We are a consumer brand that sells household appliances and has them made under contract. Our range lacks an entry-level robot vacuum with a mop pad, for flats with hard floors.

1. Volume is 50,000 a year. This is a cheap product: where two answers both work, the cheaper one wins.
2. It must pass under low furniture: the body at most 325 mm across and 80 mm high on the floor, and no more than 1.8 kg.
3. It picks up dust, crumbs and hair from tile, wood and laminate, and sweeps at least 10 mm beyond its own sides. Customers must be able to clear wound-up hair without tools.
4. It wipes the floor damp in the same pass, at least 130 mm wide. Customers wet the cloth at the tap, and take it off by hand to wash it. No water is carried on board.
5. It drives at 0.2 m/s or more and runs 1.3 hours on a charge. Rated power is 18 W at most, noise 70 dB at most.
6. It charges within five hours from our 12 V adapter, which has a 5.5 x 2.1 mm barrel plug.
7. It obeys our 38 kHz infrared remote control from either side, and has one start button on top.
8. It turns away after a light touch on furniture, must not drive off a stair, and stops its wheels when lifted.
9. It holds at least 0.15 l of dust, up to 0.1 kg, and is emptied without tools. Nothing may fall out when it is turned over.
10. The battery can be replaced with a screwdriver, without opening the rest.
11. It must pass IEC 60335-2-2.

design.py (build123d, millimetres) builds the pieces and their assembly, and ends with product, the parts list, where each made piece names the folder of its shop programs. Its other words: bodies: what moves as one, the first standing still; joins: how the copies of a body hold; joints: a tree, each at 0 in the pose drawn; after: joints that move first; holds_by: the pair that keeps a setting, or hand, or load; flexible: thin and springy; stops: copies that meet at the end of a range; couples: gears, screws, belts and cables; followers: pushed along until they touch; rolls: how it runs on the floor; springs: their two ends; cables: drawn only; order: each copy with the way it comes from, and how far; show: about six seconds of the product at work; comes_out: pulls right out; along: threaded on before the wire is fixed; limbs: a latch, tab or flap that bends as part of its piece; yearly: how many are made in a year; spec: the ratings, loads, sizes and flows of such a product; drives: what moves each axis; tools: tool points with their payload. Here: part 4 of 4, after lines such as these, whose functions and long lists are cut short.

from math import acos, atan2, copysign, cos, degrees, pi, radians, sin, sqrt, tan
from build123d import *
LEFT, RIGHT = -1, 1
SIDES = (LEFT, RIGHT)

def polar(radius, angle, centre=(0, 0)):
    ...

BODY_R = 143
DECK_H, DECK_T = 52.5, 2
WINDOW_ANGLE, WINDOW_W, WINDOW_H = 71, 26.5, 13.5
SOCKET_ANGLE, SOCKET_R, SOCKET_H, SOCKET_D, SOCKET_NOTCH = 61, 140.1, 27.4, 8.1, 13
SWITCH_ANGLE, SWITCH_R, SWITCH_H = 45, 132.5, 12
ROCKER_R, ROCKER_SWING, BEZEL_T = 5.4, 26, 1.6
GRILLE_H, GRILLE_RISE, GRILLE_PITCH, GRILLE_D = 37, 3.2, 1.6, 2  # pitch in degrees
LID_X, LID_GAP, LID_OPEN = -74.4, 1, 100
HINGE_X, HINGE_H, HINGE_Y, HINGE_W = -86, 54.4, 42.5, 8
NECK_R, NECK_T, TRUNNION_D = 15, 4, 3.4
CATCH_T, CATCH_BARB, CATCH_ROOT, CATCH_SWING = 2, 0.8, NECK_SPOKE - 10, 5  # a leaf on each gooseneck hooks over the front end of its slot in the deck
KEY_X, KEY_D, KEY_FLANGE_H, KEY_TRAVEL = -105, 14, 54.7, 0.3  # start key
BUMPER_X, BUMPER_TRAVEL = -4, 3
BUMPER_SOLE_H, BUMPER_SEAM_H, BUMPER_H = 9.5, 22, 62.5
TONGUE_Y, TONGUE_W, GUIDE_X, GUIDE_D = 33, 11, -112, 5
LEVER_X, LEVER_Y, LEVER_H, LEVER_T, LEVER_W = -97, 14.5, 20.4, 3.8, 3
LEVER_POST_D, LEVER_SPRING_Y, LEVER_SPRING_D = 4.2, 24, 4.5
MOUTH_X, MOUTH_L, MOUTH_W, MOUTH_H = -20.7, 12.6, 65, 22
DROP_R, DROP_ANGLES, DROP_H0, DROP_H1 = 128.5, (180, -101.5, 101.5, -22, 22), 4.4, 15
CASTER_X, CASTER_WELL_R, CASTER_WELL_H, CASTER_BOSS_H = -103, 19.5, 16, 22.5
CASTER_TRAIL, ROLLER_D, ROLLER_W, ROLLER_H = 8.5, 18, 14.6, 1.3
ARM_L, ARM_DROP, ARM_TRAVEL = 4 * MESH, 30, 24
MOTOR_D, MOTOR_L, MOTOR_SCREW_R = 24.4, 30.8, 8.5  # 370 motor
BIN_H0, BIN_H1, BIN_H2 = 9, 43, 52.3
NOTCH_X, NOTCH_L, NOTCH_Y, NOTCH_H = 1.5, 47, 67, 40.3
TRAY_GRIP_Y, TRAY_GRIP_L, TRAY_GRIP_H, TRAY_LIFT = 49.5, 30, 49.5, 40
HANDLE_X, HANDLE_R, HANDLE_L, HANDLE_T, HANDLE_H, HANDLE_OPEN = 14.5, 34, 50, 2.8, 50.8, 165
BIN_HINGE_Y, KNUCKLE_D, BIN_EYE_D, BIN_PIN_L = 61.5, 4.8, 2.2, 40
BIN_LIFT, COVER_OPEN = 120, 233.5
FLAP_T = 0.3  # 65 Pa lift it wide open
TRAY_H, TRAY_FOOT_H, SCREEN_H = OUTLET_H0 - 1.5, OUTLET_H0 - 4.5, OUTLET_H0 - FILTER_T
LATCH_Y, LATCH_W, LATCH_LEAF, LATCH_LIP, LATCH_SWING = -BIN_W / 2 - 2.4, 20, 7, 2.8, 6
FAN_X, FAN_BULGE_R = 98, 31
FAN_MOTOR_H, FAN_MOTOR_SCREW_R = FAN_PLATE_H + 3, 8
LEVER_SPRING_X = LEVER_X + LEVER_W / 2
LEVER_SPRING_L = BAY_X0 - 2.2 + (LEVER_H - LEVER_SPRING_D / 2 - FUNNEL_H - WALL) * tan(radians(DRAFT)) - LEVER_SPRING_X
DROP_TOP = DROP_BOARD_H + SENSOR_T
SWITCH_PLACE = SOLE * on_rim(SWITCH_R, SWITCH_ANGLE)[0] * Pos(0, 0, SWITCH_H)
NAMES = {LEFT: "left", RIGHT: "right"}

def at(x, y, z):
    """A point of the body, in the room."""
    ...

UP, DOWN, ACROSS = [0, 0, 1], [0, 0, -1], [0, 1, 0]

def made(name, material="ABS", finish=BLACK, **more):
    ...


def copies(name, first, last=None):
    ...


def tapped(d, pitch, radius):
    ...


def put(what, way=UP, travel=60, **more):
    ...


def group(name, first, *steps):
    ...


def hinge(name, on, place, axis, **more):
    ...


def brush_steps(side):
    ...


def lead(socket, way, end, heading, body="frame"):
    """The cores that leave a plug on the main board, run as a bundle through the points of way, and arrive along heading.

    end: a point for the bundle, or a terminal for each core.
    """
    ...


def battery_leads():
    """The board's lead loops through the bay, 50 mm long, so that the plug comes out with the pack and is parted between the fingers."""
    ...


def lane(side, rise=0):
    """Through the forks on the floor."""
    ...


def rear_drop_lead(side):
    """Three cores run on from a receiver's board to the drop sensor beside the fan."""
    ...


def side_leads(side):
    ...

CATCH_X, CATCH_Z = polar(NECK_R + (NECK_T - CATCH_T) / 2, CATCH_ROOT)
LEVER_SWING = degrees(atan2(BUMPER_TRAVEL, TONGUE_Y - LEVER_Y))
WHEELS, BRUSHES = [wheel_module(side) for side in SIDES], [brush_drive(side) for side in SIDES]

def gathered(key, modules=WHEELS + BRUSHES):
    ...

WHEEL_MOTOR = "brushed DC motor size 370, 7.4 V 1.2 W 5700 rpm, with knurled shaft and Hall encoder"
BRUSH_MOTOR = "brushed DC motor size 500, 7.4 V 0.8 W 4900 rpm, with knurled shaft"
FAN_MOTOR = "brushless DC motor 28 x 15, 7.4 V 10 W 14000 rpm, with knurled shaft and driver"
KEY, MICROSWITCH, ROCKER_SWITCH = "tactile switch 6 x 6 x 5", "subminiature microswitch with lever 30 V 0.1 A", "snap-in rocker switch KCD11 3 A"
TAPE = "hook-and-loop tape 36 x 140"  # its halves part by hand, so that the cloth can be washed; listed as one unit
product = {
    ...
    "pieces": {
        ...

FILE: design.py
        **made("Caster body", "acetal (POM)"), **made("Caster roller", "acetal (POM)"), **made("Brush hub", "PA6", "#262626 plastic"),
        **made("Motor pinion", "PA6", "#e6dcb4 plastic"), **made("Axle gear", "PA6", "#e6dcb4 plastic"), **made("Brush gear", "PA6", "#e6dcb4 plastic"),
        **made("Tyre", "TPE", "black rubber"), **made("Scraper blade", "TPE", "black rubber"), **made("Buffer strip", "rubber EPDM", "#cfcfcf rubber"), **made("Fan seat", "rubber EPDM", "black rubber"),
        **made("Fan gasket", "foam", "dark grey foam"), **made("Duct gasket", "foam", "dark grey foam"), **made("Battery pad", "foam", "dark grey foam"), **made("Felt washer", "felt", "dark grey felt"),
        **made("Filter gasket", "foam", "dark grey foam"), **made("Cover gasket", "foam", "dark grey foam"), **made("Tray seal", "foam", "dark grey foam"),
        **made("Flap", "rubber EPDM", "black rubber", flexible=True), **made("Mop cloth", "fabric", "#7cc0e4 fabric"),
        **made("Axle", "cold-heading steel C10C", "zinc steel"), **made("Caster stem", "cold-heading steel C10C", "zinc steel"),
        **made("Wheel spring", "stainless steel 304", "steel"), **made("Bumper spring", "stainless steel 304", "steel"),
        **made("Main board", "FR4", "green"), **made("Drop board", "FR4", "green"),
        "Wheel motor": {"bought": WHEEL_MOTOR, "finish": "zinc steel", "material": "steel", "grams": 52, "threads": tapped(2.5, 0.45, MOTOR_SCREW_R)},
        "Wheel rotor": {"bought": WHEEL_MOTOR, "finish": "steel", "material": "steel", "grams": 2},
        "Brush motor": {"bought": BRUSH_MOTOR, "finish": "zinc steel", "material": "steel", "grams": 44, "threads": tapped(2, 0.4, MOTOR_SCREW_R)},
        "Brush rotor": {"bought": BRUSH_MOTOR, "finish": "steel", "material": "steel", "grams": 0.6},
        "Fan motor": {"bought": FAN_MOTOR, "finish": "zinc steel", "material": "steel", "grams": 33, "threads": tapped(2, 0.4, FAN_MOTOR_SCREW_R)},
        "Fan rotor": {"bought": FAN_MOTOR, "finish": "steel", "material": "steel", "grams": 0.6},
        "Battery": {"bought": "Li-ion battery pack 2 x 18650 7.4 V 2000 mAh with protection board and thermistor", "finish": "#2a62b8 plastic", "material": "PVC", "grams": 92},
        "Battery plug": {"bought": "keyed wire-to-wire plug and socket, 3 poles, 2.5 pitch, 3 A", "finish": "white plastic", "material": "PA6", "grams": 1},
        "Bristle tuft": {"bought": "nylon bristle tuft 4.4 x 64", "finish": "#6e6e6e plastic", "material": "PA6", "grams": 0.6, "flexible": True},
        "Filter": {"bought": "pleated HEPA filter 89 x 35 x 8", "finish": "white paper", "material": "paper", "grams": 6},
        "Hook tape": {"bought": TAPE, "finish": "black fabric", "material": "fabric", "grams": 1.5},
        "Loop tape": {"bought": TAPE, "finish": "white fabric", "material": "fabric", "grams": 1.5},
        "Lift switch": {"bought": MICROSWITCH, "finish": "black plastic", "material": "PA6", "grams": 0.6},
        "Lift lever": {"bought": MICROSWITCH, "finish": "steel", "material": "steel", "grams": 0.1},
        "Light barrier": {"bought": "slotted photo-interrupter sensor ITR9608", "finish": "black plastic", "material": "PC", "grams": 0.7},
        "Start key": {"bought": KEY, "finish": "black plastic", "material": "PA6", "grams": 0.25},
        "Key plunger": {"bought": KEY, "finish": "black plastic", "material": "PA6", "grams": 0.05},
        "Receiver": {"bought": "infrared receiver module 38 kHz 3.3 V", "finish": "black plastic", "material": "FR4", "grams": 1},
        "Main switch": {"bought": ROCKER_SWITCH, "finish": "black plastic", "material": "PA6", "grams": 1.7},
        "Switch rocker": {"bought": ROCKER_SWITCH, "finish": "black plastic", "material": "PA6", "grams": 0.3},
        "Charging socket": {"bought": "snap-in DC socket 5.5 x 2.1 12 V 2 A", "finish": "black plastic", "material": "PA6", "grams": 1.5},
        "Axle bush": {"bought": "sintered bronze bush 4 x 6 x 3", "finish": "bronze", "material": "sintered bronze", "grams": 0.3},
        "Roller pin": {"bought": "knurled pin 2 x 26", "finish": "zinc steel", "material": "steel", "grams": 0.6},
        "Bin pin": {"bought": "knurled pin 2 x 40", "finish": "zinc steel", "material": "steel", "grams": 1},
        "Gear pin": {"bought": "hardened needle roller 2 x 11.8", "finish": "steel", "material": "steel", "grams": 0.3}, "Stem clip": {"bought": "DIN6799 3.2"},
        "Shell screw": {"bought": "TAPPING 2.9x9.5", "finish": "blackened steel"}, "Screw": {"bought": "TAPPING 2.6x8"}, "Long screw": {"bought": "TAPPING 2.6x12"},
        "Door screw": {"bought": "TAPPING 2.6x8", "finish": "blackened steel"},
        "Small screw": {"bought": "TAPPING 2.2x6.5"}, "Case screw": {"bought": "TAPPING 2.2x9.5", "finish": "blackened steel"}, "Switch screw": {"bought": "TAPPING 2x10"},
        "Collar screw": {"bought": "washer-head tapping screw 2.2 x 5", "finish": "zinc steel", "material": "steel", "grams": 0.4, "threads": [{"male": True, "d": 2.2, "pitch": -1, "from": [0, 0, 0], "to": [0, 0, -5]}]},
        "Wheel motor screw": {"bought": "ISO7045 M2.5x5"}, "Motor screw": {"bought": "ISO7045 M2x5"},  # both come with a locking patch on the thread
    },
    "bodies": {
        "frame": ["Chassis-1"],
        **{name: members for module in WHEELS + BRUSHES for name, members in module["bodies"].items()},
        "fan": ["Fan rotor-1", "Impeller-1", "Impeller shroud-1"],
        "caster swivel": ["Caster body-1", "Caster stem-1", "Stem clip-1", "Roller pin-1"],
        "caster roller": ["Caster roller-1"],
        "bumper": ["Bumper-1", "Bumper rim-1", "Buffer strip-1", *copies("Small screw", 3, 7)],
        "left bumper arm": ["Bumper arm-1"], "right bumper arm": ["Bumper arm-2"],
        "lid": ["Lid-1", *copies("Hinge arm", 1, 2)],
        "bin": ["Bin-1", "Mouth-1", "Flap-1"],
        "filter tray": ["Filter tray-1", "Tray seal-1", "Cover gasket-1", "Filter gasket-1", "Filter-1"],
        "bin cover": ["Bin cover-1", "Bin pin-1", *copies("Handle keeper", 1, 2)],
        "bin handle": ["Bin handle-1"],
        "start button": ["Start button-1", "Key plunger-1"],
        "main switch": ["Switch rocker-1"],
    },

    "joins": [
        *gathered("joins"),
        *[[f"Window-{n}", "Top shell-1", "glue"] for n in (1, 2)], *[[f"Hinge arm-{n}", "Lid-1", "weld"] for n in (1, 2)], *[[f"Handle keeper-{n}", "Bin cover-1", "weld"] for n in (1, 2)],
        *[[part, "Main board-1", "solder"] for part in ("Light barrier-1", "Light barrier-2", "Start key-1")],
        ["Buffer strip-1", "Bumper-1", "glue"], ["Battery pad-1", "Battery door-1", "glue"], ["Hook tape-1", "Mop carrier-1", "glue"], ["Loop tape-1", "Mop cloth-1", "sew"],
        ["Caster stem-1", "Caster body-1", "press"], ["Roller pin-1", "Caster body-1", "press"],
        ["Impeller-1", "Fan rotor-1", "press"], ["Impeller shroud-1", "Impeller-1", "weld"], ["Fan gasket-1", "Fan cover-1", "glue"], ["Duct gasket-1", "Fan duct-1", "glue"],
        ["Mouth-1", "Bin-1", "weld"], ["Flap-1", "Mouth-1", "glue"],  # along the flap's front edge only
        ["Bin pin-1", "Bin cover-1", "press"], ["Cover gasket-1", "Filter tray-1", "glue"], ["Filter gasket-1", "Filter tray-1", "glue"], ["Tray seal-1", "Filter tray-1", "glue"],
        ["Filter-1", "Filter gasket-1", "rests"],
        ["Main switch-1", "Chassis-1", "snap"], ["Charging socket-1", "Chassis-1", "snap"], ["Front cover-1", "Top shell-1", "snap"],
    ],
    "joints": [
        *gathered("joints"),
        hinge("fan", "frame", at(FAN_X, 0, FAN_MOTOR_H), UP),
        hinge("caster swivel", "frame", at(CASTER_X, 0, CASTER_WELL_H + 3), UP),
        hinge("caster roller", "caster swivel", at(CASTER_X - CASTER_TRAIL, 0, ROLLER_H), ACROSS),
        # A knock on one side pushes that side in alone, so that the bumper also yaws and one arm swings
        {"name": "bumper", "type": "slide", "on": "frame", "moves": "bumper", "at": at(GUIDE_X, 0, BUMPER_SOLE_H + 1), "axis": [1, 0, 0], "range": [0, BUMPER_TRAVEL]},
        *[hinge(f"{NAMES[side]} bumper arm", "frame", at(LEVER_X, side * LEVER_Y, LEVER_H), [0, 0, -side], range=[0, round(LEVER_SWING + 0.5)]) for side in SIDES],
        hinge("lid", "frame", at(HINGE_X, 0, HINGE_H), [0, -1, 0], range=[0, LID_OPEN], holds_by=["Hinge arm-1", "Top shell-1"]),
        {"name": "bin", "type": "slide", "on": "frame", "moves": "bin", "at": at(0, 0, BIN_H1), "axis": UP, "range": [0, BIN_LIFT], "comes_out": True, "holds_by": "hand", "after": {"lid": LID_OPEN}},
        hinge("bin cover", "bin", at(NOTCH_X, BIN_HINGE_Y, BIN_H1), [-1, 0, 0], range=[0, COVER_OPEN], holds_by=["Bin cover-1", "Bin-1"], after={"lid": LID_OPEN, "bin": BIN_LIFT, "bin latch": LATCH_SWING}),
        {"name": "filter tray", "type": "slide", "on": "bin", "moves": "filter tray", "at": at(0, 0, TRAY_H), "axis": UP, "range": [0, TRAY_LIFT], "comes_out": True,
         "holds_by": ["Tray seal-1", "Bin-1"], "after": {"lid": LID_OPEN, "bin": BIN_LIFT, "bin latch": LATCH_SWING, "bin cover": COVER_OPEN}},
        hinge("bin handle", "bin cover", at(HANDLE_X, 0, HANDLE_H), ACROSS, range=[0, HANDLE_OPEN], after={"lid": LID_OPEN}),
        hinge("main switch", "frame", SWITCH_PLACE * Pos(0, 0, -BEZEL_T), [*polar(1, SWITCH_ANGLE), 0], range=[0, ROCKER_SWING], holds_by=["Main switch-1", "Switch rocker-1"]),
        {"name": "start button", "type": "slide", "on": "frame", "moves": "start button", "at": at(KEY_X, 0, DECK_H - 4), "axis": DOWN, "range": [0, KEY_TRAVEL], "holds_by": ["Start key-1", "Key plunger-1"]},
    ],
    "stops": [
        *gathered("stops"),
        {"joint": "bumper", "at": 0, "between": ["Bumper rim-1", "Chassis-1"]}, {"joint": "bumper", "at": BUMPER_TRAVEL, "between": ["Bumper-1", "Top shell-1"]},
        {"joint": "lid", "at": 0, "between": ["Lid-1", "Top shell-1"]}, {"joint": "lid", "at": LID_OPEN, "between": ["Hinge arm-1", "Top shell-1"]},
        {"joint": "bin", "at": 0, "between": ["Bin-1", "Chassis-1"]}, {"joint": "filter tray", "at": 0, "between": ["Filter tray-1", "Bin-1"]},
        *[{"joint": "bin handle", "at": end, "between": ["Bin handle-1", "Bin cover-1"]} for end in (0, HANDLE_OPEN)],
        *[{"joint": "bin cover", "at": end, "between": ["Bin cover-1", "Bin-1"]} for end in (0, COVER_OPEN)],
        {"joint": "start button", "at": KEY_TRAVEL, "between": ["Key plunger-1", "Start key-1"]},
    ],
    "couples": gathered("couples"),
    "followers": [
        *gathered("followers"),
        *[{"joint": f"{NAMES[side]} bumper arm", "between": [f"Bumper arm-{1 + (side > 0)}", "Bumper rim-1"], "toward": -1} for side in SIDES],
        *[{"joint": f"{NAMES[side]} lid catch", "between": [f"Hinge arm-{1 + (side > 0)}", "Top shell-1"], "toward": -1} for side in SIDES],
    ],
    "springs": [
        *gathered("springs"),
        *[{"copy": f"Bumper spring-{1 + (side > 0)}", "from": [f"{NAMES[side]} bumper arm", at(LEVER_SPRING_X, side * LEVER_SPRING_Y, LEVER_H)],
           "to": ["frame", at(LEVER_SPRING_X + LEVER_SPRING_L, side * LEVER_SPRING_Y, LEVER_H)]} for side in SIDES],
    ],
    "limbs": [
        {"name": "flap", "of": "Flap-1", "box": [[-3.8, -MOUTH_W / 2, -1], [MOUTH_L, MOUTH_W / 2, 1]], "at": at(MOUTH_X - 4.55, 0, MOUTH_H + FLAP_T), "axis": [0, -1, 0], "range": [0, 50]},
        {"name": "bin latch", "of": "Bin cover-1", "box": [[NOTCH_X - NOTCH_L / 2, -NOTCH_Y, NOTCH_H], [NOTCH_X + NOTCH_L / 2, LATCH_Y + 1.2, BIN_H2 + 1]],
         "at": at(NOTCH_X, LATCH_Y + 1.2, BIN_H2 - 0.5), "axis": [-1, 0, 0], "range": [0, LATCH_SWING]},
        *[{"name": f"{NAMES[side]} lid catch", "of": f"Hinge arm-{1 + (side > 0)}", "box": [[-NECK_R - NECK_T, -NECK_R, -HINGE_W], [CATCH_X, 2, HINGE_W]],
           "at": at(HINGE_X + CATCH_X, side * HINGE_Y, HINGE_H + CATCH_Z), "axis": ACROSS, "range": [0, CATCH_SWING]} for side in SIDES],
    ],
    "rolls": {"along": [-1, 0, 0], "wheels": [["left wheel", "Tyre-1"], ["right wheel", "Tyre-2"]]},
    "drives": [*gathered("drives"), {"joint": "fan", "by": ["Fan motor-1", "Fan rotor-1"], "rated": 0.0045, "peak": 0.01, "speed": 84000}],
    "tools": [{"on": "Bin-1", "at": at(0, 0, BIN_H0 + 12), "payload_kg": 0.1}],
    # Supply: the pack gives 7.4 V, 1.1 A at work (109 minutes when new) and 2.4 A (18 W) at most, through a 3 A fuse and the main switch, which cuts every drive.
    #   7.4 V rail: wheel motors 0.1 A each by the DRV8833's two bridges, which chop at 0.39 A, and the wheel leads; brush motors 0.06 A each by
    #   a MOSFET and its lead, with a shunt by which the controller stops a tangled brush at 0.12 A; the fan, 0.7 A at its usual 11,500 rpm and
    #   1.3 A at full speed, by a high-side switch and its lead, which also carries its speed signals.
    #   3.3 V rail, 0.08 A, from the regulator: controller, gyro, start key and lamps on the board; lift switches by their own leads.
    #   The controller switches the rest of that rail: the bumper's light barriers and, by the wheel leads, the Hall encoders; the drop sensors'
    #   lamps, which it flashes (0.04 A each, a tenth of the time, the rear two only in reverse) to take the daylight out of their echo; and the receivers. Each sensor reaches an input by its own lead, but the rear drop sensors share the receivers'.
    #   Waiting for the remote control it draws 1 mA, and with a low pack 0.1 mA.
    #   12 V, 0.45 A, from the socket by the charge lead: the charger (0.55 A, ended by its timer after 4.5 hours), which reads the pack's thermistor by the battery lead.
    "cables": [
        *side_leads(LEFT), *side_leads(RIGHT),
        *rear_drop_lead(LEFT), *rear_drop_lead(RIGHT),
        *battery_leads(),
        *lead("front drop", [(-119.5, 8, 41.5), (-125, 6, 35)], (-DROP_R + 3, 6, DROP_TOP), DOWN),
        *lead("main switch", [(-48, 19, 45), (-46.5, 40, 44), (-46, 51, 31), (-44, 58.5, 15), (-43, 63.6, 8), *lane(RIGHT), (74, 70, 13), (83, 81, 31), (90, 89.5, 37)], [(*polar(SWITCH_R, SWITCH_ANGLE + 1.1 * way), SWITCH_H + 15) for way in SIDES], DOWN),
        *lead("charge", [(-46, 11, 41), (-44, 40, 40), (-43.3, 52, 30), (-41.5, 59.5, 17), (-41, 64.2, 10.6), *lane(RIGHT, 2.8), (69, 72, 15), (72, 87, 24), (63.5, 104, 27.4)], (*polar(SOCKET_R - 10, SOCKET_ANGLE), SOCKET_H), (0.3, 1, 0)),
        *lead("fan", [(-47, -17, 45), (-45.5, -40, 44), (-45, -51, 31), (-44, -58.5, 15), (-43, -63.6, 8), *lane(LEFT), (73, -58, 7), (81, -36, 9)], (*polar(14, 245, (FAN_X, 0)), 10), (0.42, 0.9, 0)),
    ],
    "order": [
        {"put": ["Chassis-1"]},
        put("Charging socket-1", [*polar(1, SOCKET_ANGLE), 0], 25), put(["Main switch-1", "Switch rocker-1"], DOWN, 35),
        group("caster", "Caster body-1", put("Caster stem-1", UP, 20), put("Caster roller-1", DOWN, 25), put("Roller pin-1", ACROSS, 35)),
        put("@caster", DOWN, 35), put("Stem clip-1", [-1, 0, 0], 12),
        put("Bumper rim-1"), put(copies("Bumper arm", 1, 2)), put(copies("Collar screw", 1, 4)), put(copies("Bumper spring", 1, 2)),
        put(copies("Drop lens", 1, 10)), put(copies("Drop board", 1, 5)), put(copies("Case screw", 9, 13)),
        *gathered("order", BRUSHES),
        group("rotor", "Impeller-1", put("Impeller shroud-1", UP, 15)),
        group("blower", "Vane plate-1", put(["Fan motor-1", "Fan rotor-1"], DOWN, 25), put(copies("Motor screw", 5, 6), UP, 20), put("@rotor", UP, 20), put("Fan cover-1", UP, 25), put("Fan gasket-1", UP, 10)),
        put("Fan seat-1"), put("@blower"), put(copies("Collar screw", 5, 6)),
        group("duct", "Fan duct-1", put("Duct gasket-1", [-1, 0, 0], 10)), put("@duct"), put(copies("Screw", 11, 12)),
        *gathered("order", WHEELS),  # over the leads of fan, switch and socket, which lie in their forks by now
        group("board", "Main board-1", put(copies("Light barrier", 1, 2), DOWN, 15), put(["Start key-1", "Key plunger-1"], UP, 15)), put("@board"), put(copies("Screw", 7, 10)),
        put(copies("Receiver", 1, 2)), put(copies("Small screw", 1, 2)),
        group("hinged lid", "Lid-1", put(copies("Hinge arm", 1, 2), DOWN, 25)),
        group("top", "Top shell-1", *[put(f"Window-{1 + (side > 0)}", [*polar(-1, side * WINDOW_ANGLE), 0], 15) for side in SIDES]),
        group("cover", "Bin cover-1", put("Bin handle-1", UP, 15), put(copies("Handle keeper", 1, 2), UP, 15)),
        group("tray", "Filter tray-1", put("Tray seal-1", DOWN, 20), put("Filter gasket-1", UP, 20), put("Cover gasket-1", UP, 20)),
        group("dust bin", "Bin-1", put("Mouth-1", DOWN, 30), put("Flap-1"), put("@tray"), put("Filter-1"), put("@cover"), put("Bin pin-1", [1, 0, 0], 50)),
        put("@top", UP, 70), put("@dust bin", UP, 70), put("@hinged lid"), put("Start button-1"), put("Front cover-1"), put(copies("Shell screw", 1, 6), DOWN),
        group("bumper shell", "Bumper-1", put("Buffer strip-1", [-1, 0, 0], 150)), put("@bumper shell", [-1, 0, 0], 160), put(copies("Small screw", 3, 7), DOWN),
        put("Scraper blade-1", DOWN), put("Scraper holder-1", DOWN), put(copies("Small screw", 8, 12), DOWN),
        put("Battery-1", DOWN), put("Battery plug-1", DOWN), group("door", "Battery door-1", put("Battery pad-1", UP, 10)), put("@door", DOWN), put(copies("Door screw", 1, 2), DOWN),
        put("Mop carrier-1", DOWN), put(copies("Screw", 13, 15), DOWN), put("Hook tape-1", DOWN), group("mop", "Mop cloth-1", put("Loop tape-1", UP, 10)), put("@mop", DOWN),
        *brush_steps(LEFT), *brush_steps(RIGHT),
    ],
    "show": [
        {"move": {"roll": 250, "left brush": -900, "right brush": 900, "fan": 3600, "caster swivel": 180, "caster roller": 1590}, "seconds": 2, "steady": True},
        {"move": {"bumper": BUMPER_TRAVEL, "left suspension": -ARM_TRAVEL, "right suspension": -ARM_TRAVEL, "left brush": -1170, "right brush": 1170, "fan": 4680}, "seconds": 0.6},
        {"move": {"bumper": 0, "left suspension": 0, "right suspension": 0, "roll": 120, "left brush": -1620, "right brush": 1620, "fan": 6480, "caster swivel": 0, "caster roller": 2420}, "seconds": 1},
        {"move": {"lid": LID_OPEN}, "seconds": 1},
        {"move": {"bin handle": 90}, "seconds": 0.5},
        {"move": {"bin": 60}, "seconds": 1},
    ],
    "spec": {"size": [290, 290, None], "grams": 1500, "volts": 7.4, "watts": 18, "run_hours": 1.3,
             "flows": [{"of": "air", "in": at(MOUTH_X, 0, 2), "out": at(BODY_R - 1.5, 0, GRILLE_H + GRILLE_RISE), "open": {"flap": 50}}]},
}
